**Kick-off: ringless kWh meter socket base**

Utilities and electrical contractors want an outdoor wall box into which a three-phase, four-wire meter plugs. It is of the ringless kind: the cover itself keeps the meter in. We plan for 20,000 a year.

**Meter (ANSI C12.10, fixed)**
- Eight upright blades, 19 x 2.4 mm, in two rows 73 mm apart.
- Phase columns at the middle and 36.5 mm to each side; neutral column 18.25 mm right of the middle. The neutral carries only milliamps to the meter.
- Rim 176 mm across; straight dome 163 mm across, standing over 100 mm forward.

**Electrical**
- 600 V, 200 A, 10 kA fault current. Meters are pulled off load.
- Live parts at least 12.7 mm from the box through air.

**Cables and conduit**
- Supply from above through 2 inch NPT conduit. Load leaves low down by the sides, back or bottom in 1 to 2-1/2 inch conduit. The largest bushings are 82 mm across and stand 18 to 25 mm inside, by make.
- Phases and neutral: 6 AWG to 350 kcmil (4.7 to 17.3 mm), tightened to 31 N m, with NEC 312.6 bending room: 102 mm for 4/0, 127 mm for 350 kcmil.
- Cables are connected from the front.

**Use**
- Each phase blade is held with at least 20 N, greased. An installer may push the meter home with 445 N.
- The cover comes off without tools, meter in place. Shut, its foot withstands a 150 N pull. It takes a ribbon seal or a padlock with a 9.5 mm shackle.
- Rainproof without upkeep.
- At most 250 mm wide, 500 mm high and 150 mm deep over everything; at most 8 kg.

We are a mid-sized maker of electrical enclosures with presses, brakes, welding, machining, painting and assembly. Outside firms supply castings, forgings, plastic and rubber mouldings, extrusions, springs, turned parts, cut sheet, plating and fasteners.

# The design

## What the meter and cables demand

- **Current:** 200 A through 76 mm² of copper is 2.6 A/mm². I use that for the links.
- **Grip:** 20 N on two faces at a greased friction of 0.2 needs 50 N a side.
- **Clamping:** 31 N m on an M12 screw gives 31 / (0.2 x 0.012) = 13 kN.
- **Pushing home:** 445 N must end on a stop, not on the contacts. Two stops take about 220 N each if the push is central.

The phase columns are only 36.5 apart, while a clamp for a 17.3 cable is about twice as wide as the cable. The layout turns on that conflict.

## Where eight cables go

| Choice | Option | Result |
|---|---|---|
| Phase lugs, 36 wide | Straight above and below their jaws | 0.5 between poles: fails |
| | Outer lugs splayed alike | The right pocket reaches 101 from the middle and leaves 5 beside the wall: no way in for neutral cables |
| | **Left tilted 45°, right upright** | 14.5 between middle and right lugs, and a 29 gutter on the right |
| Cable clamp | Closed, cable pushed in endwise | A stiff cable must be bent back within about 128 |
| | **Open-fronted, with sliding cap** | Cable is laid in from the front |
| Phase jaw | Bronze alone | About 15% of copper's conductivity, so over six times the heat |
| | Copper alone | Loses its spring when warm |
| | **Copper with a steel spring behind** | Each metal does one job |
| Cover | Side hinge | The far edge of the opening uses its 2.5 play within 10°, at most 31 forward: it jams on the dome |
| | **Top edge behind a lip, latch below** | Tilts, drops and draws off forward |

Each phase jaw stands on a cranked copper link that steps down 37 to its lug. One link shape, with a slotted hole, serves all six poles. The neutral cables run straight into a double lug on the back wall, 88 right of the middle, behind the phase cables. A thin lead takes neutral potential to its jaws.

## Gripping the blades

The main jaw is 1.5 copper, folded back into two leaves formed 1.8 apart. At its slit it has 2 x 17.5 x 1.5 = 52.5 mm², or 3.8 A/mm². The hardened spring inside presses the leaves together. I estimate 56 to 79 N a side, to be tested. A steel guide 0.5 beyond the blade's edge keeps it in the jaw.

The neutral leaves are 1.0 phosphor bronze and act as their own springs. They stand only 2.9 from the phase jaws, so polycarbonate film and vulcanised fibre stand between.

Two wire seats stop the meter's rim 12 in front of the jaw tips.

## Holding 13 kN in an open lug

The cap hooks under both lug walls. Behind the hooks each wall is 6.5 x 23. With 6.45 kN at a lever of 4.5, bending gives 180 MPa and tension 43: 223 MPa against a typical yield of about 275, though extrusions are guaranteed only 240. Pockets in the insulating block, with walls over 8 thick, take the torque. The lug bolts clamp metal to metal, and steel sleeves carry the jaw screws' force past the plastic.

## A cover that clears the dome

The cover's 168 opening laps the rim by 4 all round. Its top edge sits 6.5 behind the cap's lip. Swung out 12.5°, the opening's lower edge, 12.1 forward of the tilting edge, rises 290.5 x (1 - cos 12.5°) + 12.1 x sin 12.5° = 9.5. Lowering the cover 7.3 and the 2.5 of play make up for that, and the drop frees the top edge.

The latch tongue drops through a slotted keeper. A wave washer holds the lever, and a seal or padlock below the keeper stops it lifting.

## Rain without a gasket

The cap laps over body and cover, the cover's flanges lap over stepped sides, and the hub covers a raised rim. Open bottom corners drain.

## Pieces and processes at 20,000 a year

| Pieces | Material | Process | What it asks |
|---|---|---|---|
| Body, bottom | Galvanised steel | Progressive die, brake, powder coat | Knockout rings lanced one a station, each on one cranked tie |
| Cap, bridge, keeper | Galvanised steel | Stamp, powder coat | Bend radius of one thickness |
| Cover | Galvanised steel | Draw ring, wipe flanges, pierce, powder coat | Sloped ring wall; opening cut last |
| Hub | Aluminium A380 | Die cast, bore, thread, paint | Draft, even walls |
| Latch; rivet | Stainless 304 | Stamp; cold head | Simple outline; no undercut |
| Block | BMC | Compression mould | Draft of 1° or more, no undercut |
| Links, main jaws (6 each) | Copper, tinned | Progressive die; multi-slide | Jaw formed round a mandrel |
| Neutral jaws | Phosphor bronze, tinned | Progressive die, multi-slide | Radii to suit spring temper |
| Jaw springs (6) | Steel C45 | Form, then harden | Preload formed in |
| Blade guides, jaw nuts (6 each) | Mild steel, zinc | Stamp; saw and tap | Stock sections |
| Lugs (6), caps (8), neutral and earth lugs | Aluminium 6061-T6, tinned | Extrude, saw, drill, tap | All hooks along one axis |
| Film; fibre (2) | Polycarbonate; vulcanised fibre | Steel-rule die; film bent warm | Prongs 3 wide |
| Meter seats (2) | Spring steel wire | CNC bend, zinc flake | One small bend radius |

**Bought:** screws, nuts, washers, clinch nuts and studs, jaw sleeves and wall spacers. Clinch nuts give the hub screws the thread length that 1.6 sheet lacks.

## Order of assembly

1. Clinch in studs and nuts. Weld keeper to bottom, then wall spacers, bridge, bottom and cap to body. Coat, with bonding points masked.
2. Slide two caps into the neutral lug and stake its ends. Fit it and the earth lug to the back.
3. Build links, jaws and phase lugs on the block, with screws from behind. Add the neutral jaws.
4. Screw the block to the bridge, connect the neutral lead, snap in the barriers, then fit phase caps, lug screws and seats.
5. Screw on the hub. Rivet latch to cover and hang it.

## Check against the brief

| Target | Verdict |
|---|---|
| 250 x 500 x 150 | Met: about 220 x 491 x 139, with hub and hanging latch |
| 8 kg | Estimate 7.1 kg; to be weighed |
| Meter blades and rim | Met: columns and rows as given, opening 168 |
| 20 N grip | To be tested |
| 445 N push | To be tested when central, and with all of it on one side, for wire and bridge alike. A single seat of 3.5 wire would yield from about 270 N by estimate. The seats are of 4.5 wire, with the heel 0.5 further in to clear the neutral lug, so the lever is 15 instead of 14.5: 270 x (4.5 / 3.5)³ x 14.5 / 15 = 555 N |
| 600 V, 200 A, 10 kA | Insulation, temperature rise and fault current to be tested |
| 12.7 to the box | Met: the left lugs stand 106.4 - 92.3 = 14.1 from the side wall, and about 14 from the meter seat. Also met with 25 deep bushings: the lugs and their caps end at least 130 up, and the largest bushing in the back reaches 62 + 41 = 103, which leaves 27. In the left side it reaches 106, and the lug there ends 138 up, which leaves 32; with 26 less below the meter it would be about 8.6 |
| Conduits | Met: 2 inch NPT hub above; knockouts of 35 to 75, for 1 to 2-1/2 inch, in sides, back and bottom. Only 19.4 lies behind the block, too little for a 25 deep bushing, but the block ends 122 up and the largest back bushing reaches 103 |
| Cable sizes, front access | Met: 18 x 18 channel, open to the front |
| Bending room | Missed for 350 kcmil, by 0.2: the phase lugs have 127.8 below and 128 above, against 127, but their caps stand 1 beyond them, which leaves 126.8 below. The caps must be shorter or the box taller, with room for bending and welding tolerances. The neutral has 173 |
| 31 N m | Not shown: the lug wall is at 223 / 240 = 0.93 of its least yield, on an assumed friction factor. The screw's force has to be measured, and the wall thickened if it is over 13 kN. Block to be tested: if bolt friction is lost, its pocket corners come close to their strength, so thicker pocket walls have to be worked out first |
| Cover off over the meter, no tools | To be tested: a 163 dome leaves only about 0.3. The tolerances of dome and cover have to be added up; if they take more, the opening must grow |
| 150 N pull | To be tested: the keeper's 5 x 1.6 front strip, spanning 22, sees 62 MPa with fixed ends and 124 with free ones |
| Seal, padlock | Met: 9 x 2 slot, 10 hole |
| Rainproof | To be tested |

The cables set the height. With 26 less below the meter and 23 less above, the phases would have 101 and 104 of bending room from their caps, too little below even for 4/0, and lugs and block would stand in the way of the bushings.

The wall sets the depth. The bosses stand 4.8 off the back, but behind the cap's rear skirt they alone would leave only 2.9, and NEC 312.2 asks for 6 of air behind a box in a wet place. Four spacers, 4 thick, are welded to the bosses and leave 2.9 + 4 = 6.9.

design.py (build123d, millimetres) builds the pieces and their assembly, and ends with product, the parts list, where each made piece names the folder of its shop programs. Its other words: bodies: what moves as one, the first standing still; joins: how the copies of a body hold; joints: a tree, each at 0 in the pose drawn; after: joints that move first; holds_by: the pair that keeps a setting, or hand, or load; lifts_off: kept on by its weight, or free to be pulled out; stops: copies that meet at the end of a range; order: each copy with the way it comes from, and how far; show: about six seconds of the product at work; stands: false if it is held, hung or bolted down; mounted: what a wall, door or bench holds; comes_out: pulls right out; carries: the load of its use; yearly: how many are made in a year; spec: the ratings, loads, sizes and flows of such a product; turn: leaves its place by turning; tools: tool points with their payload; harnesses: wires and cables with their ends, holds and runs, cut to length. Part 1 of 2:

FILE: design.py
"""Ringless kWh meter socket: 8 jaws, three-phase four-wire, 200 A, 2 inch hub. The cover faces -x."""
from math import acos, atan2, cos, degrees, hypot, radians, sin, tan

from build123d import *


# Enclosure, of 16 gauge sheet
WIDTH, DEPTH, HEIGHT = 216, 120, 430
T, BEND = 1.6, 1.6
CORNER = T + BEND
WALL_H = HEIGHT - CORNER
BACK_X = DEPTH - T
LIP_X, STEP_X, STEP_ANGLE, STEP_FLAT = 1.8, 15, 45, 2
LIP_HOLE, LIP_HOLE_X, LIP_HOLE_PITCH = 5, 9.5, 69
SKIRT, CAP_X, CAP_PLAY, CAP_SLIT = 14.5, -5, 0.3, 1.8
CAP_D, CAP_W = DEPTH + CAP_PLAY + T - CAP_X, WIDTH + 2 * (CAP_PLAY + T)
CAP_MID = CAP_X + CAP_D / 2
TRAY_X, TRAY_H, TRAY_LIP, TRAY_LIP_H, TRAY_FLANGE = 3.4, 17, 202, 15, (22, 112)
WELD_D, WELD_DENT = 6, 0.3
TRAY_D, TRAY_W = BACK_X - TRAY_X, WIDTH - 2 * (T + WELD_DENT)
SIDE_WELDS, SIDE_WELD_Z = (29, 74), 10
CAP_WELDS, CAP_WELD_DROP = (34, 90), 8.5
BOSSES, BOSS_D, BOSS_H, BOSS_HOLE, SPACER_T = [(x, z) for x in (-76, 76) for z in (32, 389)], 18, 4.8, 7, 4  # wall fixings; the spacers leave 6 of air behind the cap (NEC 312.2)
M4_CLEAR, M5_CLEAR, M6_CLEAR = 4.5, 5.5, 6.6
M4_WASHER, M5_WASHER, M6_WASHER, FLAT_WASHER, M4_NUT, M5_NUT, M6_NUT = 1, 1.2, 1.5, 1, (7, 3.2), (8, 4.7), (10, 5.2)

# Knockouts for 2-1/2 to 1 inch conduit (UL 50): diameter, number of nibs, angle of the nib that is the tie
KNOCKOUTS = [(75, 3, 90), (63, 3, 210), (51, 3, 30), (44, 2, 100), (35, 2, 235)]  # the die cranks one tie a ring; the other nibs are sheared and wedged
TIE_W, TIE_ANGLE, TIE_BEND, KO_SLIT = 3, 28, 1.3, 0.03  # the powder coat closes the slit
TIE_L = (2 * TIE_BEND + T) * sin(radians(TIE_ANGLE)) + T * cos(radians(TIE_ANGLE))
KO_SINK = (2 * TIE_BEND + T) * (1 - cos(radians(TIE_ANGLE))) + T * sin(radians(TIE_ANGLE))
SIDE_KO = (69, 65)
BACK_KO, TRAY_KO = (25, 62), [((70, -55), KNOCKOUTS), ((70, 55), KNOCKOUTS), ((98, 0), [(22, 2, 90)])]

# Cover: the ring traps the 176 rim of an ANSI C12.10 meter, and has room to tilt and drop on its 163 dome
METER_Z, OPENING = 215.5, 168
COVER_H, COVER_FLANGE, COVER_PLAY, COVER_SWING = 422, 14, 0.2, 26
RING_H, RING_LAND, RING_SLOPE, RING_BEND = 10.5, 3, 62, 3.2

PIVOT, LATCH_T, LATCH_PLAY = (30.5, 9), 1.5, 0.1
LATCH_EYE, TONGUE_IN, TONGUE_OUT, TONGUE_DROP, THROAT_ANGLE = 7, 24, 41, 8.3, 20
TAB_FROM, TAB_TO, TAB_ROOT, TAB_OUT, TAB_TAPER = 23, 38, 15.5, 4, 4
LOCK_D, LOCK_AT, SEAL_SLOT, SEAL_AT, SEAL_ANGLE = 10, (-32.5, -0.5), (9, 2), (-32, 9.5), -25
KEEPER_W, KEEPER_OUT, KEEPER_IN, KEEPER_R, KEEPER_SLOT, KEEPER_SLOT_X = 28, 8, 25, 2, (22, 4), -1
RIVET_D, RIVET_HEAD, RIVET_DOME, RIVET_RIM, RIVET_SHOULDER = 5, 8, 2.2, 0.5, 2.2
RIVET_TAIL, RIVET_HOLE, RIVET_SET = 3.9, 4.1, (5.8, 1.2)

# Hub for 2 inch conduit: 2-11.5 NPT, taper 1 in 16 (ASME B1.20.1), over an end stop with a rounded throat (UL 514B)
NPT_MOUTH, NPT_END, NPT_PITCH, NPT_TAPER = 60.1, 59, 25.4 / 11.5, 1 / 16  # major diameters; the thread is drawn plain at the smaller
HUB_X, HUB_D, HUB_H, HUB_WALL = 62.5, 67, 27.5, 4
FLANGE, FLANGE_H, FLANGE_R, HUB_SCREWS = (88, 83), 8.5, 7, (64, 54)
HUB_PANS, HUB_FLUSH = [[Pos(k * HUB_SCREWS[0] / 2, side * HUB_SCREWS[1] / 2, FLANGE_H) for k in (-1, 1)] for side in (-1, 1)]
FLUSH_HEAD = 11.2  # the left pair of screws is countersunk (ISO 10642 M5), and centres the hub
STOP_Z, RELIEF_W, THROAT_D, THROAT_WALL, THROAT_Z, THROAT_R = 6.5, 3.5, 51, 3.2, 0.3, 1.5
RIM_D, RIM_H, RIM_HOLE, HUB_NUT_D, HUB_NUT_L = 64, 2.4, 60, 7.1, 6

# Jaws for upright 19 x 2.4 blades (ANSI C12.7); drawn as formed, though their springs close them to 1.2
JAW_PITCH, JAW_X = 73, 15
JAW_W, JAW_T, JAW_H, JAW_GAP, JAW_ROLL, LEAF, SLIT, SLIT_L = 19, 1.5, 37, 1.8, 8, 14, 1.5, 20
NEUTRAL_X, NEUTRAL_T, NEUTRAL_H, NEUTRAL_GAP, NEUTRAL_ROLL, NEUTRAL_LEAF, NEUTRAL_SLIT = JAW_PITCH / 4, 1, 28, 0.8, 6, 7, 17
NEUTRAL_STAGGER = 2.5  # the right roll stands back, so that the blade meets one at a time
SPINE_W, SPINE_WALL, SPINE_TAB, SPINE_X = 2 * NEUTRAL_ROLL + NEUTRAL_GAP, 4, (10, 30), 31.5
SPINE_SCREWS, SPINE_HOLE, SPINE_PILOT, PILOT_L = (-11, 11), 3.8, 2.7, 10
SPRING_W, SPRING_T, SPRING_FLAT, SPRING_BEND, SPRING_LEAN = 16, 0.8, 5.2, 1.2, 10
GUIDE_W, GUIDE_T, GUIDE_H, GUIDE_FOOT, GUIDE_R = 10, 2.5, 33, 7.5, 4.5
JAW_NUT = (10, 14, 5)
FILM_L, FILM_T, FILM_R, FILM_X, FILM_RISE = 110, 0.8, 10, 6.5, 5
FILM_SLOT_W, FILM_SLOTS = 5, [(29.5, 32), (-33.5, 36)]  # middle and length of each slot
FIBRE_W, FIBRE_H, FIBRE_T, FIBRE_X = 27, 42.5, 1, 26
FIBRE_FOOT, PRONG_W, PRONG_ROOT, BARB = (33, 26), 3, 9, 0.6

# Block and links; heights count forward from the bridge
BLOCK_X, PLATE, PLATE_T = 99, (136, 150), 6
LINK_W, LINK_T, LINK_FLAT, LINK_L, LINK_NEAR, LINK_FAR = 19, 4, 7, 47.5, 36.5, 40
LINK_SPLAY = {-1: 61, 0: 0, 1: -21}  # by column; the right lugs leave the gutter free for the neutral cables
LUG_TILT = {-1: -45, 0: 0, 1: 0}
LINK_REACH = {-1: LINK_FAR, 0: LINK_NEAR, 1: 39}
DECK = BLOCK_X - JAW_X - JAW_H - LINK_T
RIDGE_H = LINK_T + JAW_H - NEUTRAL_H
DECK_T, DECK_WALL, DECK_DRAFT, SLOT_W, GROOVE = 4, 3.6, 2, 1.2, 2
POCKET_H, POCKET_WALL, RIB_L, RIB_WALL, BOLT_WELL = 12, 9, 56, 8, 16
JAW_SLEEVE, SLEEVE_HEAD, SLEEVE_PLAY = 8, 1, 0.3
BLOCK_SCREWS = (118, 31)
BRIDGE_W, BRIDGE_H, BRIDGE_T, BRIDGE_FOOT, COLLAR_H = 137, 67, 2.5, 14, 2

# Lay-in lugs for 6 AWG to 350 kcmil (UL 486B); at 31 Nm the screw presses with 13 kN
# Every mouth has the 127 of bending room that 350 kcmil needs (NEC 312.6)
LUG_W, LUG_L, BEAD_R, BEAD_H = 36, 23, 4.3, 2  # each wall ends in a round bead that stands over the cap
LUG_FLOOR, CHANNEL, CRADLE, CRADLE_R = 11, 18, 1, 7
LID_W, LID_L = 18, 25
LID_T, HOOK, LID_PLAY, LID_TRAVEL = 15, 2.25, 0.25, 25
LID_Z = LUG_FLOOR + CHANNEL
LUG_H = LID_Z + LID_T + BEAD_H
LUG_SCREW, LUG_SCREW_L, LUG_PITCH, EARTH_SCREW_L, TIP_CHAMFER = 12, 35, 1.75, 16, 0.6
STAKE_L, STAKE_H = 2, 1
TWIN_L = 2 * (STAKE_L + LID_L) + LID_TRAVEL
TWIN_AT, TWIN_R, TWIN_SEAT, TWIN_BORE, TWIN_LEAD = Pos(88, METER_Z), 1, 3, 15, (-14.75, -20)
PEGS, PEG_D, PEG_H, PEG_HOLE, LEAD_TAP = [(0, -20), (0, 20)], 6, 0.9, (6.2, 1.5), 8
EARTH_AT, EARTH, EARTH_L, EARTH_WAY, EARTH_FOOT, EARTH_STUDS = Pos(-52, 72), (14, 22), 22, 8, (40, 7), [(-14, 0), (14, 0)]

# Wire seats for the meter's base
SEAT_WIRE, SEAT_X, SEAT_R, SEAT_ARC, SEAT_SIDE, SEAT_BEND = 4.5, 5, 82, 18, 71, 7
SEAT_KNEE, SEAT_FORK, SEAT_HEEL, SEAT_TOE, SEAT_SCREW, SEAT_PLAY = 42, 4.9, 67, 50.5, 57, 0.2

UP = (Align.CENTER, Align.CENTER, Align.MIN)
ON_X = (Align.CENTER, Align.MIN)

# Bent sections as runs: the length of a flat, or (angle, inner radius) of a bend
FOLD = (90, BEND)
STEP_L = (2 * BEND + T) * sin(radians(STEP_ANGLE)) + STEP_FLAT * cos(radians(STEP_ANGLE))
BODY_RUN = [WIDTH / 2 - CORNER, FOLD, DEPTH - CORNER - STEP_X - STEP_L, (STEP_ANGLE, BEND), STEP_FLAT, (-STEP_ANGLE, BEND), STEP_X - LIP_X]
TIE_RUNS = [[(way * TIE_ANGLE, TIE_BEND), T, (-way * TIE_ANGLE, TIE_BEND)] for way in (1, -1)]
RING_WALL = (RING_H - (2 * RING_BEND + T) * (1 - cos(radians(RING_SLOPE)))) / sin(radians(RING_SLOPE))
RING_RUN = [RING_LAND, (-RING_SLOPE, RING_BEND), RING_WALL, (RING_SLOPE, RING_BEND), 1]
JAW_RUN = [JAW_GAP / 2 + JAW_ROLL - 2 * JAW_T, (90, JAW_T), JAW_H - 2 * JAW_T - JAW_ROLL / 2, (180, JAW_ROLL / 2 - JAW_T), LEAF]
NEUTRAL_BEND = NEUTRAL_ROLL / 2 - NEUTRAL_T
NEUTRAL_ROOT = [(SPINE_W - NEUTRAL_ROLL) / 2, (90, NEUTRAL_BEND)]
NEUTRAL_RUNS = {side: [*NEUTRAL_ROOT, NEUTRAL_H - NEUTRAL_ROLL - back, (180, NEUTRAL_BEND), NEUTRAL_LEAF - back] for side, back in ((1, NEUTRAL_STAGGER), (-1, 0))}
SPINE_RUN = [*NEUTRAL_ROOT, SPINE_WALL]
SPINE_TAB_RUN = [*SPINE_RUN, (-90, NEUTRAL_BEND), SPINE_TAB[0]]
POST_H = RIDGE_H + NEUTRAL_ROLL - NEUTRAL_T + SPINE_WALL
SPRING_ARM = (SPRING_FLAT + SPRING_BEND * cos(radians(SPRING_LEAN)) - JAW_GAP / 2 - JAW_T) / sin(radians(SPRING_LEAN))
SPRING_RUN = [SPRING_FLAT, (90 + SPRING_LEAN, SPRING_BEND), SPRING_ARM]
GUIDE_RUN = [2 * GUIDE_FOOT, (90, GUIDE_T), GUIDE_H - 2 * GUIDE_T]
LINK_RUN = [LINK_FLAT, (-90, LINK_T), DECK - PLATE_T - 3 * LINK_T, (90, LINK_T), LINK_L - LINK_FLAT - 3 * LINK_T]
FILM_LEG = BLOCK_X - DECK - FILM_X - FILM_T - FILM_R
BRIDGE_RUN = [BRIDGE_H / 2 - 2 * BRIDGE_T, (-90, BRIDGE_T), BACK_X - BLOCK_X - 4 * BRIDGE_T, (90, BRIDGE_T), BRIDGE_FOOT]
SEAT_APEX = SEAT_R / cos(radians(SEAT_ARC))
SEAT_HALF = [(SEAT_TOE, SEAT_FORK, SEAT_WIRE / 2), (SEAT_HEEL, SEAT_FORK, SEAT_WIRE / 2), (SEAT_HEEL, SEAT_FORK, SEAT_KNEE),
             (SEAT_SIDE, (SEAT_APEX - SEAT_SIDE) / tan(radians(SEAT_ARC)), BLOCK_X - SEAT_X)]
SEAT_PATH = [*SEAT_HALF, (SEAT_APEX, 0, BLOCK_X - SEAT_X), *[(x, -y, z) for x, y, z in reversed(SEAT_HALF)]]
SEAT_RADII = [SEAT_BEND] * 3 + [SEAT_R] + [SEAT_BEND] * 3

# Places on the block: line row, then load row, each from left to right
POLES = [(column, row) for row in (1, -1) for column in (-1, 0, 1)]
JAWS = [Pos(c * JAW_PITCH / 2, r * JAW_PITCH / 2) * Rot(Z=90 * r - 90) for c, r in POLES]
LINKS = [Pos(jaw.position) * Rot(Z=r * (90 + LINK_SPLAY[c])) for jaw, (c, r) in zip(JAWS, POLES)]
LUGS = [Pos((link * Pos(LINK_REACH[c], 0)).position) * Rot(Z=r * (90 + LUG_TILT[c]) - 90) for link, (c, r) in zip(LINKS, POLES)]
BRIDGE_SCREWS = [*GridLocations(*BLOCK_SCREWS, 2, 2), *PolarLocations(SEAT_SCREW, 2)]
BACK_STUDS = [EARTH_AT * Pos(at) for at in EARTH_STUDS]


def front(x, right=0, z=0):
    """A place at depth x as the fitter faces it: X to his right, Y up, Z toward him."""
    return Plane((x, -right, z), x_dir=(0, -1, 0), z_dir=(-1, 0, 0)).location


def strip(run, t, start, heading=0):
    """The section of a strip whose middle line follows a run."""
    with BuildSketch() as section:
        with BuildLine():
            at, way = Vector(start), Vector(1, 0).rotate(Axis.Z, heading)
            for step in run:
                edge = JernArc(at, way, step[1] + t / 2, step[0]) if isinstance(step, tuple) else Line(at, at + way * step)
                at, way = edge @ 1, edge % 1
        trace(line_width=t)
    return section.sketch


def both_ways(run, t):
    """A section that runs to the right and to the left from the origin, its underside on the X axis."""
    with BuildSketch() as section:
        add(strip(run, t, (0, t / 2)))
        add(strip([(-s[0], s[1]) if isinstance(s, tuple) else s for s in run], t, (0, t / 2), 180))
    return section.sketch


def u_run(width, height):
    """Half a U of enclosure sheet, by its outside sizes."""
    return [width / 2 - CORNER, FOLD, height - CORNER]


def half_shear(sketch, inward, depth):
    """Pushes the sheet in under a sketch that lies on its outer face."""
    extrude(sketch, T + depth, dir=inward)
    extrude(sketch, depth, dir=inward, mode=Mode.SUBTRACT)


def slug(d, nibs, slit=0):
    """What is knocked out for one size of conduit; its tie lies on the X axis."""
    with BuildSketch() as disc:
        Circle(d / 2 - slit)
        with PolarLocations(d / 2, nibs):
            Polygon((-TIE_L / 2, -TIE_W / 2), (TIE_L / 2, -TIE_W), (TIE_L / 2, TIE_W), (-TIE_L / 2, TIE_W / 2), align=None, mode=Mode.SUBTRACT)
    return disc.sketch


def knockout(place, sizes=KNOCKOUTS):
    """Each ring is lanced all round but for a cranked tie, which sets it in and out by turns. The place is on the outer face, Z inward."""
    for i, (d, nibs, angle) in enumerate(sizes):
        at, level = place * Rot(Z=angle), 0 if i % 2 else KO_SINK
        with BuildSketch(at, mode=Mode.PRIVATE) as opening:
            add(slug(d, nibs))
            with Locations((d / 2, 0)):
                Rectangle(TIE_L, TIE_W)
        extrude(opening.sketch, T + KO_SINK, dir=Plane(at).z_dir, mode=Mode.SUBTRACT)
        extrude(at * Pos(Z=level) * slug(d, nibs, KO_SLIT), T, dir=Plane(at).z_dir)
        tie = strip(TIE_RUNS[i % 2][::-1], T, ((d - TIE_L) / 2, level + T / 2))
        extrude(at * Pos(0, -TIE_W / 2) * Rot(X=90) * tie, TIE_W, dir=Plane(at).y_dir)


def emboss(d, h):
    """A flat-topped boss with walls at 45 degrees, at each place on a sheet's face."""
    Cone(d / 2 + h, d / 2, h, align=UP)
    with Locations((0, 0, -T)):
        Cone(d / 2 + h, d / 2, h, align=UP, mode=Mode.SUBTRACT)


def make_body():
    """Back and sides, folded from one blank; it lies on its back."""
    with BuildPart() as body:
        extrude(Plane.XZ * both_ways(BODY_RUN, T), WALL_H, dir=(0, 1, 0))
        for side in (1, -1):
            wall = Pos(side * WIDTH / 2, 0, DEPTH) * Rot(Y=-90 * side)
            knockout(wall * Pos(-side * SIDE_KO[0], SIDE_KO[1]))
            with BuildSketch(wall, mode=Mode.PRIVATE) as spots, Locations([(-side * x, SIDE_WELD_Z) for x in SIDE_WELDS]):  # weld projections
                Circle(WELD_D / 2)
            half_shear(spots.sketch, (-side, 0, 0), WELD_DENT)
        with BuildSketch(Plane.YZ), Locations((METER_Z, DEPTH - LIP_HOLE_X)), GridLocations(LIP_HOLE_PITCH, 0, 2, 1):
            Circle(LIP_HOLE / 2)
        extrude(amount=WIDTH / 2, both=True, mode=Mode.SUBTRACT)
        # the back: knockouts, pegs that take the neutral lug's torque, wall bosses and holes for studs
        knockout(Pos(BACK_KO))
        with BuildSketch(TWIN_AT, mode=Mode.PRIVATE) as pegs, Locations(PEGS):
            Circle(PEG_D / 2)
        half_shear(pegs.sketch, (0, 0, 1), PEG_H)
        with Locations([Pos(at) * Rot(X=180) for at in BOSSES]):
            emboss(BOSS_D, BOSS_H)
            Hole(BOSS_HOLE / 2)
        with Locations(BACK_STUDS):
            Hole(2.5)
        with Locations(TWIN_AT):
            Hole(3)
    return body.part


def make_bottom():  # its open corners drain the box
    with BuildPart() as tray:
        with BuildSketch(Plane.XZ), Locations((TRAY_X + TRAY_D / 2, 0)):
            add(both_ways(u_run(TRAY_D, TRAY_LIP_H), T))
        extrude(amount=TRAY_LIP / 2, both=True)
        with BuildSketch(Plane.YZ.offset(TRAY_FLANGE[0])):
            add(both_ways(u_run(TRAY_W, TRAY_H), T))
        extrude(amount=TRAY_FLANGE[1] - TRAY_FLANGE[0])
        for at, sizes in TRAY_KO:
            knockout(Pos(at), sizes)
    return tray.part


def make_cap():
    """Upside down, as it leaves the die."""
    with BuildPart() as cap:
        for plane, across, along in ((Plane.XZ, CAP_D, CAP_W), (Plane.YZ, CAP_W, CAP_D)):
            with BuildSketch(plane):
                add(both_ways(u_run(across, SKIRT), T))
            extrude(amount=along / 2 - CORNER, both=True)
            with BuildSketch(plane), Locations((0, CORNER)), GridLocations(across - T, 0, 2, 1):
                Rectangle(T, SKIRT - CORNER, align=ON_X)
            extrude(amount=along / 2 - CAP_SLIT, both=True)
        for side in (1, -1):  # weld projections
            with BuildSketch(Plane.XZ.offset(side * CAP_W / 2), mode=Mode.PRIVATE) as spots:
                with Locations([(x - CAP_MID, CAP_WELD_DROP) for x in CAP_WELDS]):
                    Circle(WELD_D / 2)
            half_shear(spots.sketch, (0, side, 0), CAP_PLAY)
        with Locations(Pos(HUB_X - CAP_MID, 0) * Rot(X=180)):
            emboss(RIM_D, RIM_H)
            Hole(RIM_HOLE / 2)
            with GridLocations(*HUB_SCREWS, 2, 2):
                Hole(HUB_NUT_D / 2)
    return cap.part


def make_bridge():
    with BuildPart() as bridge:
        with BuildSketch(Plane.YZ):
            add(both_ways(BRIDGE_RUN, BRIDGE_T))
        extrude(amount=BRIDGE_W / 2, both=True)
        with Locations([at * Rot(X=180) for at in BRIDGE_SCREWS]):  # drawn collars, tapped M5
            Cylinder((5 + BRIDGE_T) / 2, COLLAR_H, align=UP)
            Hole(2.5)
    return bridge.part


def make_keeper():
    # Its slot, the cover's notch and the rivet's seat stay bare of paint, and earth the cover
    with BuildPart() as keeper:
        with BuildSketch():
            with Locations(((KEEPER_IN - KEEPER_OUT) / 2, 0)):
                RectangleRounded(KEEPER_IN + KEEPER_OUT, KEEPER_W, KEEPER_R)
            with Locations((KEEPER_SLOT_X, 0)):
                RectangleRounded(*KEEPER_SLOT, T / 2, rotation=90, mode=Mode.SUBTRACT)
        extrude(amount=T)
    return keeper.part


def make_cover():
    ring = strip(RING_RUN, T, (OPENING / 2, RING_H - T / 2))
    with BuildPart() as cover:
        with BuildSketch(Plane.XZ.offset(METER_Z)):
            add(both_ways(u_run(WIDTH, COVER_FLANGE), T), rotation=180)
        extrude(amount=-COVER_H)
        Hole(ring.bounding_box().max.X - 0.5)
        revolve(Plane.XZ * ring)
        with Locations((0, -METER_Z)):  # this notch straddles the keeper, and settles on it
            Box(KEEPER_W + 1, 2 * (T + COVER_PLAY), 4 * T, mode=Mode.SUBTRACT)
        with Locations((PIVOT[0], PIVOT[1] - METER_Z)):
            Hole(RIVET_HOLE / 2)
    return cover.part


def latch_face():
    """The lever's flat face: an eye, an arm and a tongue that is curved about the pivot."""
    throat = Vector(-TONGUE_IN, 0).rotate(Axis.Z, -THROAT_ANGLE)
    inner, outer = [(-(r ** 2 - TONGUE_DROP ** 2) ** 0.5, -TONGUE_DROP) for r in (TONGUE_IN, TONGUE_OUT)]
    neck = Vector(0, LATCH_EYE).rotate(Axis.Z, SEAL_ANGLE)
    with BuildSketch() as face:
        with BuildLine():
            Polyline((-TAB_TO, TAB_ROOT), (-TAB_FROM, TAB_ROOT), neck, -neck, throat)
            RadiusArc(throat, inner, -TONGUE_IN)
            Line(inner, outer)
            RadiusArc(outer, (-TAB_TO, TAB_ROOT), TONGUE_OUT)
        make_face()
        fillet(face.vertices().group_by(Axis.Y)[0], 4)
        fillet(face.vertices().sort_by_distance(throat)[0], 1)
        Circle(LATCH_EYE)
    return face.sketch


def latch_tab():
    """The finger tab beyond its bend."""
    with BuildSketch() as tab:
        Polygon((-TAB_TO, 0), (-TAB_FROM, 0), (-TAB_FROM - TAB_TAPER, TAB_OUT), (TAB_TAPER - TAB_TO, TAB_OUT), align=None)
        fillet(tab.vertices().group_by(Axis.Y)[-1], 3)
    return tab.sketch


def make_latch():
    with BuildPart() as latch:
        with BuildSketch():
            add(latch_face())
            Circle(RIVET_D / 2 + LATCH_PLAY, mode=Mode.SUBTRACT)
            with Locations(LOCK_AT):  # for a 9.5 padlock shackle
                Circle(LOCK_D / 2, mode=Mode.SUBTRACT)
            with Locations(SEAL_AT):  # for a ribbon seal
                SlotOverall(*SEAL_SLOT, rotation=SEAL_ANGLE, mode=Mode.SUBTRACT)
        extrude(amount=LATCH_T)
        with BuildSketch(Plane.YZ.offset(-TAB_TO)):
            add(strip([(90, LATCH_T)], LATCH_T, (TAB_ROOT, LATCH_T / 2)))
        extrude(amount=TAB_TO - TAB_FROM)
        extrude(Pos(0, TAB_ROOT + LATCH_T, 2 * LATCH_T) * Rot(X=90) * latch_tab(), LATCH_T, dir=(0, 1, 0))
    return latch.part


def make_rivet(tail=RIVET_SET):
    """A shoulder rivet; tail is the diameter and length of what stands behind the cover."""
    with BuildPart() as rivet:
        with BuildSketch(Plane.XZ):
            with BuildLine():
                rim, top = (RIVET_HEAD / 2, RIVET_SHOULDER + RIVET_RIM), (0, RIVET_SHOULDER + RIVET_DOME)
                Polyline(top, (0, 0), (RIVET_D / 2, 0), (RIVET_D / 2, RIVET_SHOULDER), (RIVET_HEAD / 2, RIVET_SHOULDER), rim)
                TangentArc(top, rim, tangent=(1, 0))
            make_face()
        revolve()
        Cylinder(RIVET_TAIL / 2, T, rotation=(180, 0, 0), align=UP)
        with Locations((0, 0, -T - tail[1])):
            Cylinder(tail[0] / 2, tail[1], align=UP)
    return rivet.part


def hub_hollow():
    """The room over the cap's rim, and the holes over its nuts"""
    with BuildPart() as hollow:
        with BuildSketch() as room:
            Rectangle(FLANGE[0] - 2 * HUB_WALL, HUB_SCREWS[1] - 3 * HUB_WALL)
            Rectangle(HUB_SCREWS[0] - 3 * HUB_WALL, FLANGE[1] - 2 * HUB_WALL)
            Circle(RIM_D / 2 + RIM_H + 1)
            fillet(room.vertices(), 2)
        extrude(amount=FLANGE_H - HUB_WALL, taper=5)
        fillet(hollow.edges().group_by(Axis.Z)[-1], 1)
        with GridLocations(*HUB_SCREWS, 2, 2):
            Cone(4.2, 4, HUB_NUT_L - 1, align=UP)
            Cone(3.2, 2.9, FLANGE_H, align=UP)
    return hollow.part


def make_hub(bore=NPT_END, draft=0):
    with BuildPart() as hub:
        with BuildSketch():
            RectangleRounded(*FLANGE, FLANGE_R)
        extrude(amount=FLANGE_H, taper=3)
        with BuildSketch(Plane.XY.offset(FLANGE_H)):
            Circle(HUB_D / 2)
        extrude(amount=HUB_H - FLANGE_H, taper=1.5)
        fillet([e for face in hub.faces().filter_by(Axis.Z).sort_by(Axis.Z)[1:] for e in face.edges()], 1.5)
        add(hub_hollow(), mode=Mode.SUBTRACT)
        with Locations(HUB_FLUSH):
            CounterSinkHole(M5_CLEAR / 2, FLUSH_HEAD / 2, FLANGE_H, 90)
        with BuildSketch(Plane.XY.offset(HUB_H)):
            Circle(bore / 2)
        extrude(amount=-HUB_H, taper=draft, mode=Mode.SUBTRACT)
        with BuildSketch(Plane.XZ) as throat:  # it hides the pipe's end and the cap's cut edge from the cables
            inner, outer, roof = THROAT_D / 2, THROAT_D / 2 + THROAT_WALL, FLANGE_H - HUB_WALL
            Polygon((inner, THROAT_Z), (outer, THROAT_Z), (outer + 0.3, roof), (HUB_D / 2, roof), (HUB_D / 2, STOP_Z), (inner + 0.4, STOP_Z), align=None)
            fillet(throat.vertices().sort_by(Axis.X)[:3], THROAT_R)
            fillet(throat.vertices().sort_by_distance((outer, roof))[0], 0.8)
        revolve()
    return hub.part


def pedestal(wall=0, top=0):
    """It carries the deck on which the jaws stand: a square whose corners are cut for the splayed links."""
    reach = LINK_FLAT + LINK_T - wall
    with BuildPart() as body:
        with BuildSketch():
            Rectangle(JAW_PITCH + 2 * reach, JAW_PITCH + 2 * reach)
            with Locations([link * Pos(reach, 0) for link in LINKS]):
                Rectangle(LINK_W, 2 * LINK_W, align=(Align.MIN, Align.CENTER), mode=Mode.SUBTRACT)
        extrude(amount=DECK - top, taper=DECK_DRAFT)
        fillet(body.edges().group_by(Axis.Z)[-1], LINK_T - wall)
    return body.part


def cored(places, d, top, depth):
    """Holes that widen by a degree toward their mouths, which lie at the height top."""
    with Locations([at * Pos(Z=top - depth) for at in places]):
        Cone(d / 2, d / 2 + depth * tan(radians(1)), depth, align=UP, mode=Mode.SUBTRACT)


def make_block():
    film_x = FILM_R + FILM_T / 2
    with BuildPart() as block:
        with BuildSketch():
            RectangleRounded(*PLATE, 6)
            with PolarLocations(SEAT_TOE - SEAT_PLAY, 2):  # notches that locate the seats' feet
                Rectangle(PLATE[0], 2 * (SEAT_FORK + SEAT_PLAY) + SEAT_WIRE, align=(Align.MIN, Align.CENTER), mode=Mode.SUBTRACT)
        extrude(amount=PLATE_T, taper=2)
        with BuildSketch(), Locations(LUGS):  # pockets take the lugs' torque
            RectangleRounded(LUG_W + 2 * POCKET_WALL, LUG_L + 2 * POCKET_WALL, POCKET_WALL)
        extrude(amount=PLATE_T + POCKET_H, taper=1.5)
        with BuildSketch(), Locations(LINKS):  # their walls run on beside the links into the pedestal, as ribs
            Rectangle(RIB_L, LINK_W + 2 * RIB_WALL)
        extrude(amount=PLATE_T + POCKET_H, taper=1.5)
        with BuildSketch(Plane.XY.offset(PLATE_T + POCKET_H)):
            with Locations(LUGS):
                Rectangle(LUG_W + 0.7, LUG_L + 0.7)
            with Locations(LINKS):
                Rectangle(LINK_L, LINK_W + 1, align=(Align.MIN, Align.CENTER))
        extrude(amount=-POCKET_H, taper=1, mode=Mode.SUBTRACT)
        add(pedestal())
        add(pedestal(DECK_WALL, DECK_T), mode=Mode.SUBTRACT)
        with BuildSketch(Plane.XY.offset(DECK)), Locations([jaw * Pos(0, -JAW_W / 2 - 2.1) for jaw in JAWS]):
            RectangleRounded(11.5, 4, 1)  # ribs that keep the jaws upright
        extrude(amount=LINK_T + 4, taper=1)
        with BuildSketch(Plane.XY.offset(DECK)), Locations((NEUTRAL_X, 0)), GridLocations(0, JAW_PITCH - 4, 1, 2):  # ridges under the neutral jaws
            RectangleRounded(SPINE_W - NEUTRAL_ROLL, JAW_W - 4, 1)
        extrude(amount=RIDGE_H, taper=1)
        with BuildSketch(Plane.XY.offset(DECK)), Locations((SPINE_X, 0)):  # post under their tab
            RectangleRounded(SPINE_TAB[0] + 1.5, SPINE_TAB[1] + 3, 2)
        extrude(amount=POST_H, taper=1)
        with BuildSketch(Plane.XY.offset(DECK)), GridLocations(2 * film_x, 0, 2, 1):
            Rectangle(SLOT_W, FILM_L)
        extrude(amount=-GROOVE, taper=1, mode=Mode.SUBTRACT)
        with BuildSketch(Plane.XY.offset(DECK)), Locations((-film_x, FILM_RISE), (film_x, FILM_RISE), (FIBRE_X, JAW_PITCH / 2), (FIBRE_X, -JAW_PITCH / 2)):
            Rectangle(SLOT_W, 3 * PRONG_W + 0.3)
        extrude(amount=-DECK_T, taper=1, mode=Mode.SUBTRACT)
        with BuildSketch(Plane.XY.offset(DECK + POST_H)), Locations((SPINE_X, 0)):  # trap for the terminal's nut
            RegularPolygon(M4_NUT[0] / 2 + 0.2, 6, major_radius=False, rotation=30)
        extrude(amount=-M4_NUT[1] - 0.3, taper=1, mode=Mode.SUBTRACT)
        cored(LUGS, BOLT_WELL, PLATE_T, PLATE_T)
        cored(GridLocations(*BLOCK_SCREWS, 2, 2), M5_CLEAR, PLATE_T, PLATE_T)
        cored(JAWS, JAW_SLEEVE + SLEEVE_PLAY, DECK, DECK_T)
        cored([Pos(SPINE_X, 0)], M4_CLEAR, DECK + POST_H, PILOT_L)
        cored([Pos(SPINE_X, y) for y in SPINE_SCREWS], SPINE_PILOT, DECK + POST_H, PILOT_L)
    return block.part


def make_jaw():
    with BuildPart() as jaw:
        with BuildSketch(Plane.XZ):
            add(both_ways(JAW_RUN, JAW_T))
        extrude(amount=JAW_W / 2, both=True)
        with Locations((0, 0, JAW_H)):
            Box(3 * JAW_ROLL, SLIT, 2 * SLIT_L, mode=Mode.SUBTRACT)
        Cylinder(M5_CLEAR / 2, JAW_T, align=UP, mode=Mode.SUBTRACT)
    return jaw.part


def make_jaw_spring():  # it presses the leaves together from inside the jaw
    with BuildPart() as spring:
        with BuildSketch(Plane.XZ):
            add(both_ways(SPRING_RUN, SPRING_T))
        extrude(amount=SPRING_W / 2, both=True)
        Cylinder(M5_CLEAR / 2, SPRING_T, align=UP, mode=Mode.SUBTRACT)
    return spring.part


def make_blade_guide():
    """A flat, round-nosed tab that keeps the blade from leaving the jaw's end."""
    with BuildPart() as guide:
        with BuildSketch(Plane.XZ):
            add(strip(GUIDE_RUN, GUIDE_T, (-GUIDE_FOOT, GUIDE_T / 2)))
        extrude(amount=GUIDE_W / 2, both=True)
        fillet(guide.faces().sort_by(Axis.Z)[-1].edges().filter_by(Axis.Y, reverse=True), GUIDE_R)
        Hole(M5_CLEAR / 2)
    return guide.part


def make_jaw_nut():  # it can't turn between the spring's arms
    with BuildPart() as nut:
        Box(*JAW_NUT, align=UP)
        Hole(2.5)
    return nut.part


def make_neutral_jaws():
    """The seventh and eighth jaw: rolled spring leaves that rise from the walls of one channel."""
    with BuildPart() as jaws:
        for side, run in NEUTRAL_RUNS.items():
            with BuildSketch(*[Plane((0, k * JAW_PITCH / 2), (side, 0, 0), (0, -side, 0)) for k in (1, -1)]):
                add(strip(run, NEUTRAL_T, (0, NEUTRAL_T / 2)))
            extrude(amount=JAW_W / 2, both=True)
        with Locations((0, 0, NEUTRAL_H)), GridLocations(0, JAW_PITCH, 1, 2):
            Box(2 * SPINE_W, SLIT, 2 * NEUTRAL_SLIT, mode=Mode.SUBTRACT)
        # the channel, and the tab by which it is screwed down
        extrude(Plane.XZ * both_ways(SPINE_RUN, NEUTRAL_T), (JAW_PITCH - JAW_W) / 2, both=True)
        extrude(Plane.XZ * strip(SPINE_TAB_RUN, NEUTRAL_T, (0, NEUTRAL_T / 2)), SPINE_TAB[1] / 2, both=True)
        with Locations((SPINE_X - NEUTRAL_X, 0)):
            Hole(M4_CLEAR / 2)
            with Locations([(0, y) for y in SPINE_SCREWS]):
                Hole(SPINE_HOLE / 2)
    return jaws.part


def make_link():
    with BuildPart() as link:
        with BuildSketch(Plane.XZ):
            add(strip(LINK_RUN, LINK_T, (0, LINK_T / 2)))
        extrude(amount=LINK_W / 2, both=True)
        Cylinder(LINK_W / 2, LINK_T, align=UP)
        Hole(M5_CLEAR / 2)
        with BuildSketch(), Locations(((LINK_NEAR + LINK_FAR) / 2, 0)):
            SlotCenterToCenter(LINK_FAR - LINK_NEAR, M6_CLEAR)
        extrude(amount=-DECK, mode=Mode.SUBTRACT)
    return link.part


def lug_section(top_r=BEAD_R):
    """An open channel, with a cradle that centres a thin cable, and grooves under hooks for the sliding cap."""
    with BuildSketch() as section:
        Rectangle(LUG_W, LUG_H, align=ON_X)
        fillet(section.vertices().group_by(Axis.Y)[0], LINK_T)  # it nests in the link's bend
        with Locations((0, LUG_FLOOR)):
            RectangleRounded(CHANNEL, LUG_H, 2.5, align=ON_X, mode=Mode.SUBTRACT)
        with Locations((0, LUG_FLOOR - CRADLE)):
            Circle(CRADLE_R, align=ON_X, mode=Mode.SUBTRACT)
        with Locations((0, LID_Z - 2 * LID_PLAY)):
            RectangleRounded(LID_W + 2 * (HOOK + LID_PLAY), LID_T / 2 + 2 * LID_PLAY, 0.4, align=ON_X, mode=Mode.SUBTRACT)
            Rectangle(LID_W + 2 * LID_PLAY, LUG_H, align=ON_X, mode=Mode.SUBTRACT)
        fillet(section.vertices().group_by(Axis.Y)[-1], top_r)
    return section.sketch


def make_lug():
    with BuildPart() as lug:
        extrude(Plane.XZ * lug_section(), LUG_L / 2, both=True)
        Hole(3)
    return lug.part


def lug_cap_section():
    with BuildSketch() as section:
        RectangleRounded(LID_W, LID_T, 1, align=ON_X)
        RectangleRounded(LID_W + 2 * HOOK, LID_T / 2, 0.4, align=ON_X)
    return section.sketch


def make_lug_cap():
    with BuildPart() as cap:
        extrude(Plane.XZ * lug_cap_section(), LID_L / 2, both=True)
        Hole(LUG_SCREW / 2)
    return cap.part


def make_neutral_lug(staked=True):  # line and load neutral run straight down the side gutter into it; its stud bonds it to the box
    with BuildPart() as lug:
        extrude(Plane.XZ * lug_section(TWIN_R), TWIN_L / 2, both=True)
        if staked:  # the hooks' ends keep the caps from falling down the gutter; each slides to the middle to let its cable in
            for z, mode in ((STAKE_H, Mode.SUBTRACT), (-STAKE_H, Mode.ADD)):
                with Locations((0, 0, LID_Z + LID_T / 2 + z)), GridLocations(LID_W + 2 * LID_PLAY + HOOK, TWIN_L - STAKE_L, 2, 2):
                    Box(HOOK, STAKE_L, STAKE_H, align=UP, mode=mode)
        with Locations((0, 0, LUG_FLOOR)):
            CounterBoreHole(M6_CLEAR / 2, TWIN_BORE / 2, LUG_FLOOR - TWIN_SEAT)
        with Locations(PEGS):
            Cylinder(PEG_HOLE[0] / 2, PEG_HOLE[1], align=UP, mode=Mode.SUBTRACT)
        with Locations((*TWIN_LEAD, LUG_H)):
            Hole(2, LEAD_TAP)
            Hole(3.3 / 2, LEAD_TAP + 1.5)
    return lug.part


def earth_lug_section():
    with BuildSketch() as section:
        RectangleRounded(*EARTH, 1.5, align=ON_X)
        RectangleRounded(*EARTH_FOOT, 0.5, align=ON_X)
        with Locations((0, EARTH_FOOT[1])):
            RectangleRounded(EARTH_WAY, EARTH_WAY, 1.5, align=ON_X, mode=Mode.SUBTRACT)
    return section.sketch


def make_earth_lug():  # for 8 to 2 AWG
    with BuildPart() as lug:
        extrude(Plane.XZ * earth_lug_section(), EARTH_L / 2, both=True)
        with Locations(EARTH_STUDS):
            Hole(M5_CLEAR / 2)
        with Locations((0, 0, EARTH[1])):
            Hole(3, 10)
    return lug.part


def barrier_leaf(width, height, sunk=0):
    """A sheet that stands on the deck, with two barbed prongs that catch under it"""
    inner, outer, catch = PRONG_W / 2, 1.5 * PRONG_W, -DECK_T - 0.1
    with BuildSketch() as leaf:
        with Locations((0, -sunk)):
            Rectangle(width, height + sunk, align=ON_X)
        Rectangle(5 * PRONG_W + 1, 2 * PRONG_ROOT, mode=Mode.SUBTRACT)
        prong = [(inner, PRONG_ROOT), (inner, catch - 4), (outer - BARB, catch - 4), (outer + BARB, catch), (outer, catch), (outer, PRONG_ROOT)]
        Polygon(*prong, align=None)
        Polygon(*[(-x, y) for x, y in reversed(prong)], align=None)
    return leaf.sketch


def make_phase_barrier():
    with BuildPart() as film:
        with BuildSketch(Plane.XZ):
            add(strip([(180, FILM_R)], FILM_T, (FILM_R + FILM_T / 2, FILM_LEG), 90))
        extrude(amount=FILM_L / 2, both=True)
        for x in (FILM_R, -FILM_R - FILM_T):
            extrude(Plane.YZ.offset(x) * barrier_leaf(FILM_L, FILM_LEG, GROOVE), FILM_T, dir=(1, 0, 0))
        with BuildSketch(Plane.XY.offset(FILM_LEG)):  # the middle blades pass here
            for y, length in FILM_SLOTS:
                with Locations((0, y)):
                    Rectangle(FILM_SLOT_W, length)
        extrude(amount=2 * FILM_R, mode=Mode.SUBTRACT)
    return film.part


def fibre_face():
    with BuildSketch() as face:
        add([barrier_leaf(FIBRE_W, FIBRE_H), barrier_leaf(*FIBRE_FOOT)])
    return face.sketch


def make_fibre_barrier():
    with BuildPart() as fibre:
        extrude(fibre_face(), FIBRE_T)
    return fibre.part


def make_meter_seat():
    with BuildPart() as seat:
        with BuildLine():
            FilletPolyline(*SEAT_PATH, radius=SEAT_RADII)
        with BuildSketch(Plane(SEAT_PATH[0], z_dir=(1, 0, 0))):
            Circle(SEAT_WIRE / 2)
        sweep()
    return seat.part


def make_pan_screw(d, length, head, high):
    with BuildPart() as screw:
        Cylinder(head / 2, high, align=UP)
        fillet(screw.edges().sort_by(Axis.Z)[-1], 0.6 * high)
        Cylinder(d / 2, length, rotation=(180, 0, 0), align=UP)
        with Locations((0, 0, high)):
            Box(d, d / 5, high, mode=Mode.SUBTRACT)
            Box(d / 5, d, high, mode=Mode.SUBTRACT)
    return screw.part


def make_flush_screw(d, length, head, key):
    with BuildPart() as screw:
        Cone(head / 2, d / 2, (head - d) / 2, rotation=(180, 0, 0), align=UP)
        Cylinder(d / 2, length, rotation=(180, 0, 0), align=UP)
        with BuildSketch():
            RegularPolygon(key / 2, 6, major_radius=False)
        extrude(amount=-0.6 * key, mode=Mode.SUBTRACT)
    return screw.part


def make_hex_bolt(d, length, flats, high):
    with BuildPart() as bolt:
        with BuildSketch():
            RegularPolygon(flats / 2, 6, major_radius=False)
        extrude(amount=high)
        Cylinder(d / 2, length, rotation=(180, 0, 0), align=UP)
    return bolt.part


def make_set_screw(d, length, key):
    with BuildPart() as screw:
        Cylinder(d / 2, length, rotation=(180, 0, 0), align=UP)
        chamfer(screw.edges().filter_by(GeomType.CIRCLE), TIP_CHAMFER)
        with BuildSketch():
            RegularPolygon(key / 2, 6, major_radius=False)
        extrude(amount=-key, mode=Mode.SUBTRACT)
    return screw.part


def make_washer(bore, d, t):
    with BuildPart() as washer:
        Cylinder(d / 2, t, align=UP)
        Hole(bore / 2)
    return washer.part


def make_stud(d, length):
    with BuildPart() as stud:
        Cylinder(d / 2, length, align=UP)
        chamfer(stud.edges().sort_by(Axis.Z)[-1], TIP_CHAMFER)
    return stud.part


def make_nut(d, flats, high):
    with BuildPart() as nut:
        with BuildSketch():
            RegularPolygon(flats / 2, 6, major_radius=False)
        extrude(amount=high)
        Hole(d / 2)
    return nut.part


def make_sleeve(bore, d, length, head):
    """It takes a joint's clamping force past the plastic"""
    with BuildPart() as sleeve:
        Cylinder(d / 2, length, align=UP)
        Cylinder(head / 2, SLEEVE_HEAD, rotation=(180, 0, 0), align=UP)
        Hole(bore / 2)
    return sleeve.part

# Places in the product
SOCKET = front(BLOCK_X, 0, METER_Z)
JAW_FEET = [SOCKET * jaw * Pos(Z=DECK + LINK_T) for jaw in JAWS]
JAW_BACKS, LUG_BACKS = [SOCKET * jaw * Pos(Z=DECK - DECK_T) for jaw in JAWS], [SOCKET * lug * Pos(Z=PLATE_T - M6_WASHER) for lug in LUGS]
BLOCK_FEET = [SOCKET * at * Pos(Z=PLATE_T) for at in GridLocations(*BLOCK_SCREWS, 2, 2)]
SPINE = SOCKET * Pos(SPINE_X, 0, DECK + POST_H)
TWIN, EARTHING, HUB, LATCH = front(BACK_X) * TWIN_AT, front(BACK_X) * EARTH_AT, Pos(HUB_X, 0, HEIGHT), front(0, *PIVOT)
WAYS = [SOCKET * lug * Pos(Z=PLATE_T + LINK_T) for lug in LUGS] + [TWIN * Rot(Z=turn) * Pos(0, -(LID_TRAVEL + LID_L) / 2) for turn in (0, 180)]
LIDS = [way * Pos(Z=LID_Z) for way in WAYS]
TERMINALS, RING_T = [SPINE * Pos(Z=NEUTRAL_T), TWIN * Pos(*TWIN_LEAD, LUG_H)], 0.8

if __name__ == "__main__":
    jaw, spring, guide, jaw_nut, link = make_jaw(), make_jaw_spring(), make_blade_guide(), make_jaw_nut(), make_link()
    lug, lug_cap, fibre, seat = make_lug(), make_lug_cap(), make_fibre_barrier(), make_meter_seat()
    m5x10, m5x12, m5x20 = [make_pan_screw(5, length, 9.5, 3.7) for length in (10, 12, 20)]
    m4x8, tapping = make_pan_screw(4, 8, 8, 3.1), make_pan_screw(3.5, 9.5, 6.6, 2.9)
    bolt, lug_screw = make_hex_bolt(6, 14, 10, 4), make_set_screw(LUG_SCREW, LUG_SCREW_L, 6)
    m4_washer, m5_washer, m6_washer = make_washer(4.3, 9, M4_WASHER), make_washer(5.3, 11, M5_WASHER), make_washer(6.4, 14, M6_WASHER)
    flat_washer, hub_nut = make_washer(5.3, 15, FLAT_WASHER), make_washer(5, HUB_NUT_D, HUB_NUT_L)
    stud, m5_nut, wall_spacer = make_stud(5, 16), make_nut(5, *M5_NUT), make_washer(BOSS_HOLE, BOSS_D, SPACER_T)
    jaw_sleeve, flush_screw = make_sleeve(M5_CLEAR, JAW_SLEEVE, DECK_T, 12), make_flush_screw(5, 10, FLUSH_HEAD, 3)
    assembly = Compound(children=[
        front(DEPTH) * make_body(),  # Body-1
        *[front(DEPTH + BOSS_H + SPACER_T) * Pos(at) * wall_spacer for at in BOSSES],  # Wall spacer
        Pos(Z=T) * make_bottom(),  # Bottom-1
        Pos() * make_keeper(),  # Keeper-1
        Pos(CAP_MID, 0, HEIGHT) * Rot(X=180) * make_cap(),  # Cap-1
        *[HUB * at * Pos(Z=-T) * hub_nut for at in GridLocations(*HUB_SCREWS, 2, 2)],  # Hub nut
        SOCKET * Pos(Z=-BRIDGE_T) * make_bridge(),  # Bridge-1
        HUB * make_hub(),  # Hub-1
        *[HUB * at * m5x10 for at in HUB_PANS],  # Hub screw
        *[HUB * at * flush_screw for at in HUB_FLUSH],  # Flush hub screw
        front(0, 0, METER_Z) * make_cover(),  # Cover-1
        LATCH * Pos(Z=LATCH_PLAY) * make_latch(),  # Latch-1
        LATCH * Pos(Z=LATCH_PLAY + LATCH_T) * make_washer(5.3, 10, 0.5),  # Wave washer-1
        LATCH * make_rivet(),  # Rivet-1
        SOCKET * make_block(),  # Block-1
        *[at * flat_washer for at in BLOCK_FEET],  # Block washer
        *[at * Pos(Z=FLAT_WASHER) * m5x12 for at in BLOCK_FEET],  # Block screw
        *[SOCKET * at * Pos(Z=DECK) * link for at in LINKS],  # Link
        *[at * jaw for at in JAW_FEET],  # Jaw
        *[at * Pos(Z=JAW_T) * spring for at in JAW_FEET],  # Jaw spring
        *[at * Pos(Z=JAW_T + SPRING_T) * Rot(Z=90) * guide for at in JAW_FEET],  # Blade guide
        *[at * Pos(Z=JAW_T + SPRING_T + GUIDE_T) * jaw_nut for at in JAW_FEET],  # Jaw nut
        *[at * jaw_sleeve for at in JAW_BACKS],  # Jaw sleeve
        *[at * Pos(Z=-SLEEVE_HEAD - M5_WASHER) * m5_washer for at in JAW_BACKS],  # Jaw washer
        *[at * Pos(Z=-SLEEVE_HEAD - M5_WASHER) * Rot(X=180) * m5x20 for at in JAW_BACKS],  # Jaw screw
        *[at * lug for at in WAYS[:6]],  # Lug
        *[at * m6_washer for at in LUG_BACKS],  # Lug washer
        *[at * Rot(X=180) * bolt for at in LUG_BACKS],  # Lug bolt
        *[at * lug_cap for at in LIDS],  # Lug cap
        *[at * Pos(Z=LUG_FLOOR + LUG_SCREW_L) * lug_screw for at in WAYS],  # Lug screw
        SOCKET * Pos(NEUTRAL_X, 0, DECK + RIDGE_H) * make_neutral_jaws(),  # Neutral jaws-1
        *[SPINE * Pos(0, y, NEUTRAL_T) * tapping for y in SPINE_SCREWS],  # Spine screw
        SPINE * Pos(Z=-M4_NUT[1]) * Rot(Z=30) * make_nut(4, *M4_NUT),  # Terminal nut-1
        *[at * Pos(Z=RING_T) * m4_washer for at in TERMINALS],  # Terminal washer
        *[at * Pos(Z=RING_T + M4_WASHER) * m4x8 for at in TERMINALS],  # Terminal screw
        SOCKET * Pos(0, FILM_RISE, DECK) * make_phase_barrier(),  # Phase barrier-1
        *[SOCKET * Pos(FIBRE_X - FIBRE_T / 2, y * JAW_PITCH / 2, DECK) * Plane.YZ.location * fibre for y in (1, -1)],  # Fibre barrier
        *[SOCKET * Rot(Z=turn) * seat for turn in (0, 180)],  # Meter seat
        *[SOCKET * at * Pos(Z=SEAT_WIRE) * m5_washer for at in PolarLocations(SEAT_SCREW, 2)],  # Seat washer
        *[SOCKET * at * Pos(Z=SEAT_WIRE + M5_WASHER) * m5x12 for at in PolarLocations(SEAT_SCREW, 2)],  # Seat screw
        TWIN * make_neutral_lug(),  # Neutral lug-1
        TWIN * Pos(Z=-T) * make_stud(6, 12),  # Neutral stud-1
        TWIN * Pos(Z=TWIN_SEAT) * m6_washer,  # Neutral washer-1
        TWIN * Pos(Z=TWIN_SEAT + M6_WASHER) * make_nut(6, *M6_NUT),  # Neutral nut-1
        EARTHING * make_earth_lug(),  # Earth lug-1
        EARTHING * Pos(Z=EARTH_FOOT[1] + EARTH_SCREW_L) * make_set_screw(6, EARTH_SCREW_L, 3),  # Earth screw-1
        *[front(BACK_X + T) * at * stud for at in BACK_STUDS],  # Bonding stud
        *[front(BACK_X - EARTH_FOOT[1]) * at * m5_washer for at in BACK_STUDS],  # Bonding washer
        *[front(BACK_X - EARTH_FOOT[1] - M5_WASHER) * at * m5_nut for at in BACK_STUDS],  # Bonding nut
    ])


def copies(name, last, first=1):
    return [f"{name}-{n}" for n in range(first, last + 1)]


def made(name, material, finish, **more):
    return {name: {"folder": name.lower().replace(" ", "_"), "material": material, "finish": finish, **more}}


def put(names, way=(-1, 0, 0), travel=130):
    return {"put": names, "from": way, "travel": travel}


def point(place, *at):
    return list((place * Pos(*at)).position)


# The latch is shut when its finger tab lies on the keeper; swung right over, it meets the keeper from below
LATCH_OVER = -290
LATCH_SHUT = 90 + degrees(atan2(TAB_ROOT + LATCH_T, TAB_TO) - acos((PIVOT[1] - T) / hypot(TAB_ROOT + LATCH_T, TAB_TO)))
STEEL, GREY, OUT, BEHIND, ABOVE, BELOW = "galvanised steel DX51D", "#6f7f88 paint", (-1, 0, 0), (1, 0, 0), (0, 0, 1), (0, 0, -1)
SLIDES = [Plane(way).y_dir for way in WAYS]
STUDS = ["Neutral stud-1", *copies("Bonding stud", 2)]

product = {
    "name": "Ringless kWh meter socket base, 8 jaws, 200 A",
    "yearly": 20000,
    "pieces": {
        **made("Body", STEEL, GREY), **made("Bottom", STEEL, GREY), **made("Keeper", STEEL, GREY), **made("Cap", STEEL, GREY),
        **made("Bridge", STEEL, GREY), **made("Cover", STEEL, GREY),
        **made("Hub", "aluminium A380", "#86939a paint"),
        **made("Latch", "stainless steel 304", "stainless steel"),
        **made("Rivet", "stainless steel 304", "stainless steel", set=True),
        **made("Block", "BMC", "black plastic"),
        **made("Link", "copper ETP", "tin"), **made("Jaw", "copper ETP", "tin"), **made("Neutral jaws", "phosphor bronze", "tin"),
        **made("Jaw spring", "steel C45", "zinc steel", flexible=True),
        **made("Blade guide", "steel DC01", "zinc steel"), **made("Jaw nut", "mild steel S235", "zinc steel"),
        **made("Lug", "aluminium 6061-T6", "tin"), **made("Lug cap", "aluminium 6061-T6", "tin"),
        **made("Neutral lug", "aluminium 6061-T6", "tin", set=True), **made("Earth lug", "aluminium 6061-T6", "tin"),
        **made("Phase barrier", "PC V0", "#dfe2e8 plastic", flexible=True),
        **made("Fibre barrier", "vulcanised fibre", "#6b4a35 plastic"),
        **made("Meter seat", "spring steel", "zinc steel"),
        "Hub screw": {"bought": "ISO7045 M5x10"},
        "Flush hub screw": {"bought": "ISO10642 M5x10", "finish": "zinc steel"},
        "Hub nut": {"bought": "STANDOFF M5x6"},
        "Block screw": {"bought": "ISO7045 M5x12"},
        "Seat screw": {"bought": "ISO7045 M5x12"},
        "Bonding stud": {"bought": "STUD M5x16"},
        "Bonding nut": {"bought": "ISO4032 M5"},
        "Neutral stud": {"bought": "STUD M6x12"},
        "Neutral nut": {"bought": "ISO4032 M6"},
        "Jaw screw": {"bought": "ISO7045 M5x20"},
        "Terminal screw": {"bought": "ISO7045 M4x8"},
        "Terminal nut": {"bought": "ISO4032 M4"},
        "Spine screw": {"bought": "TAPPING 3.5x9.5"},
        "Lug bolt": {"bought": "ISO4017 M6x14"},
        "Lug screw": {"bought": "ISO4026 M12x35", "finish": "zinc steel"},
        "Earth screw": {"bought": "ISO4026 M6x16", "finish": "zinc steel"},
        # wave and conical washers, and the wall spacers' weld projections, are drawn flat
        "Wave washer": {"bought": "DIN137 M5", "finish": "stainless steel"},
        **{f"{name} washer": {"bought": f"DIN6796 M{d} conical washer", "material": "spring steel", "finish": "zinc steel"}
           for name, d in (("Terminal", 4), ("Jaw", 5), ("Seat", 5), ("Bonding", 5), ("Lug", 6), ("Neutral", 6))},
        "Block washer": {"bought": "ISO7093 M5 large washer", "material": "steel", "finish": "zinc steel"},
        "Jaw sleeve": {"bought": "headed compression limiter 5.5 x 8 x 4", "material": "steel", "finish": "zinc steel"},
        "Wall spacer": {"bought": "weld spacer 7 x 18 x 4", "material": STEEL, "finish": GREY},
    },
    "bodies": {
        "box": ["Body-1"], "cover": ["Cover-1", "Rivet-1", "Wave washer-1"], "latch": ["Latch-1"], "earth screw": ["Earth screw-1"],
        **{f"cap {n}": [f"Lug cap-{n}"] for n in range(1, 9)},
        **{f"screw {n}": [f"Lug screw-{n}"] for n in range(1, 9)},
    },
    "joins": [
        # spot welds; those at the sides and the wall spacers are projection welds
        *[[piece, "Body-1", "weld"] for piece in ("Bottom-1", "Cap-1", "Bridge-1", *copies("Wall spacer", 4))], ["Keeper-1", "Bottom-1", "weld"],
        # self-clinching: the sheet flows into a groove under their heads
        *[[stud, "Body-1", "press"] for stud in STUDS], *[[nut, "Cap-1", "press"] for nut in copies("Hub nut", 4)],
        ["Rivet-1", "Cover-1", "stake"],
        *[[barrier, "Block-1", "snap"] for barrier in ["Phase barrier-1", *copies("Fibre barrier", 2)]],
    ],
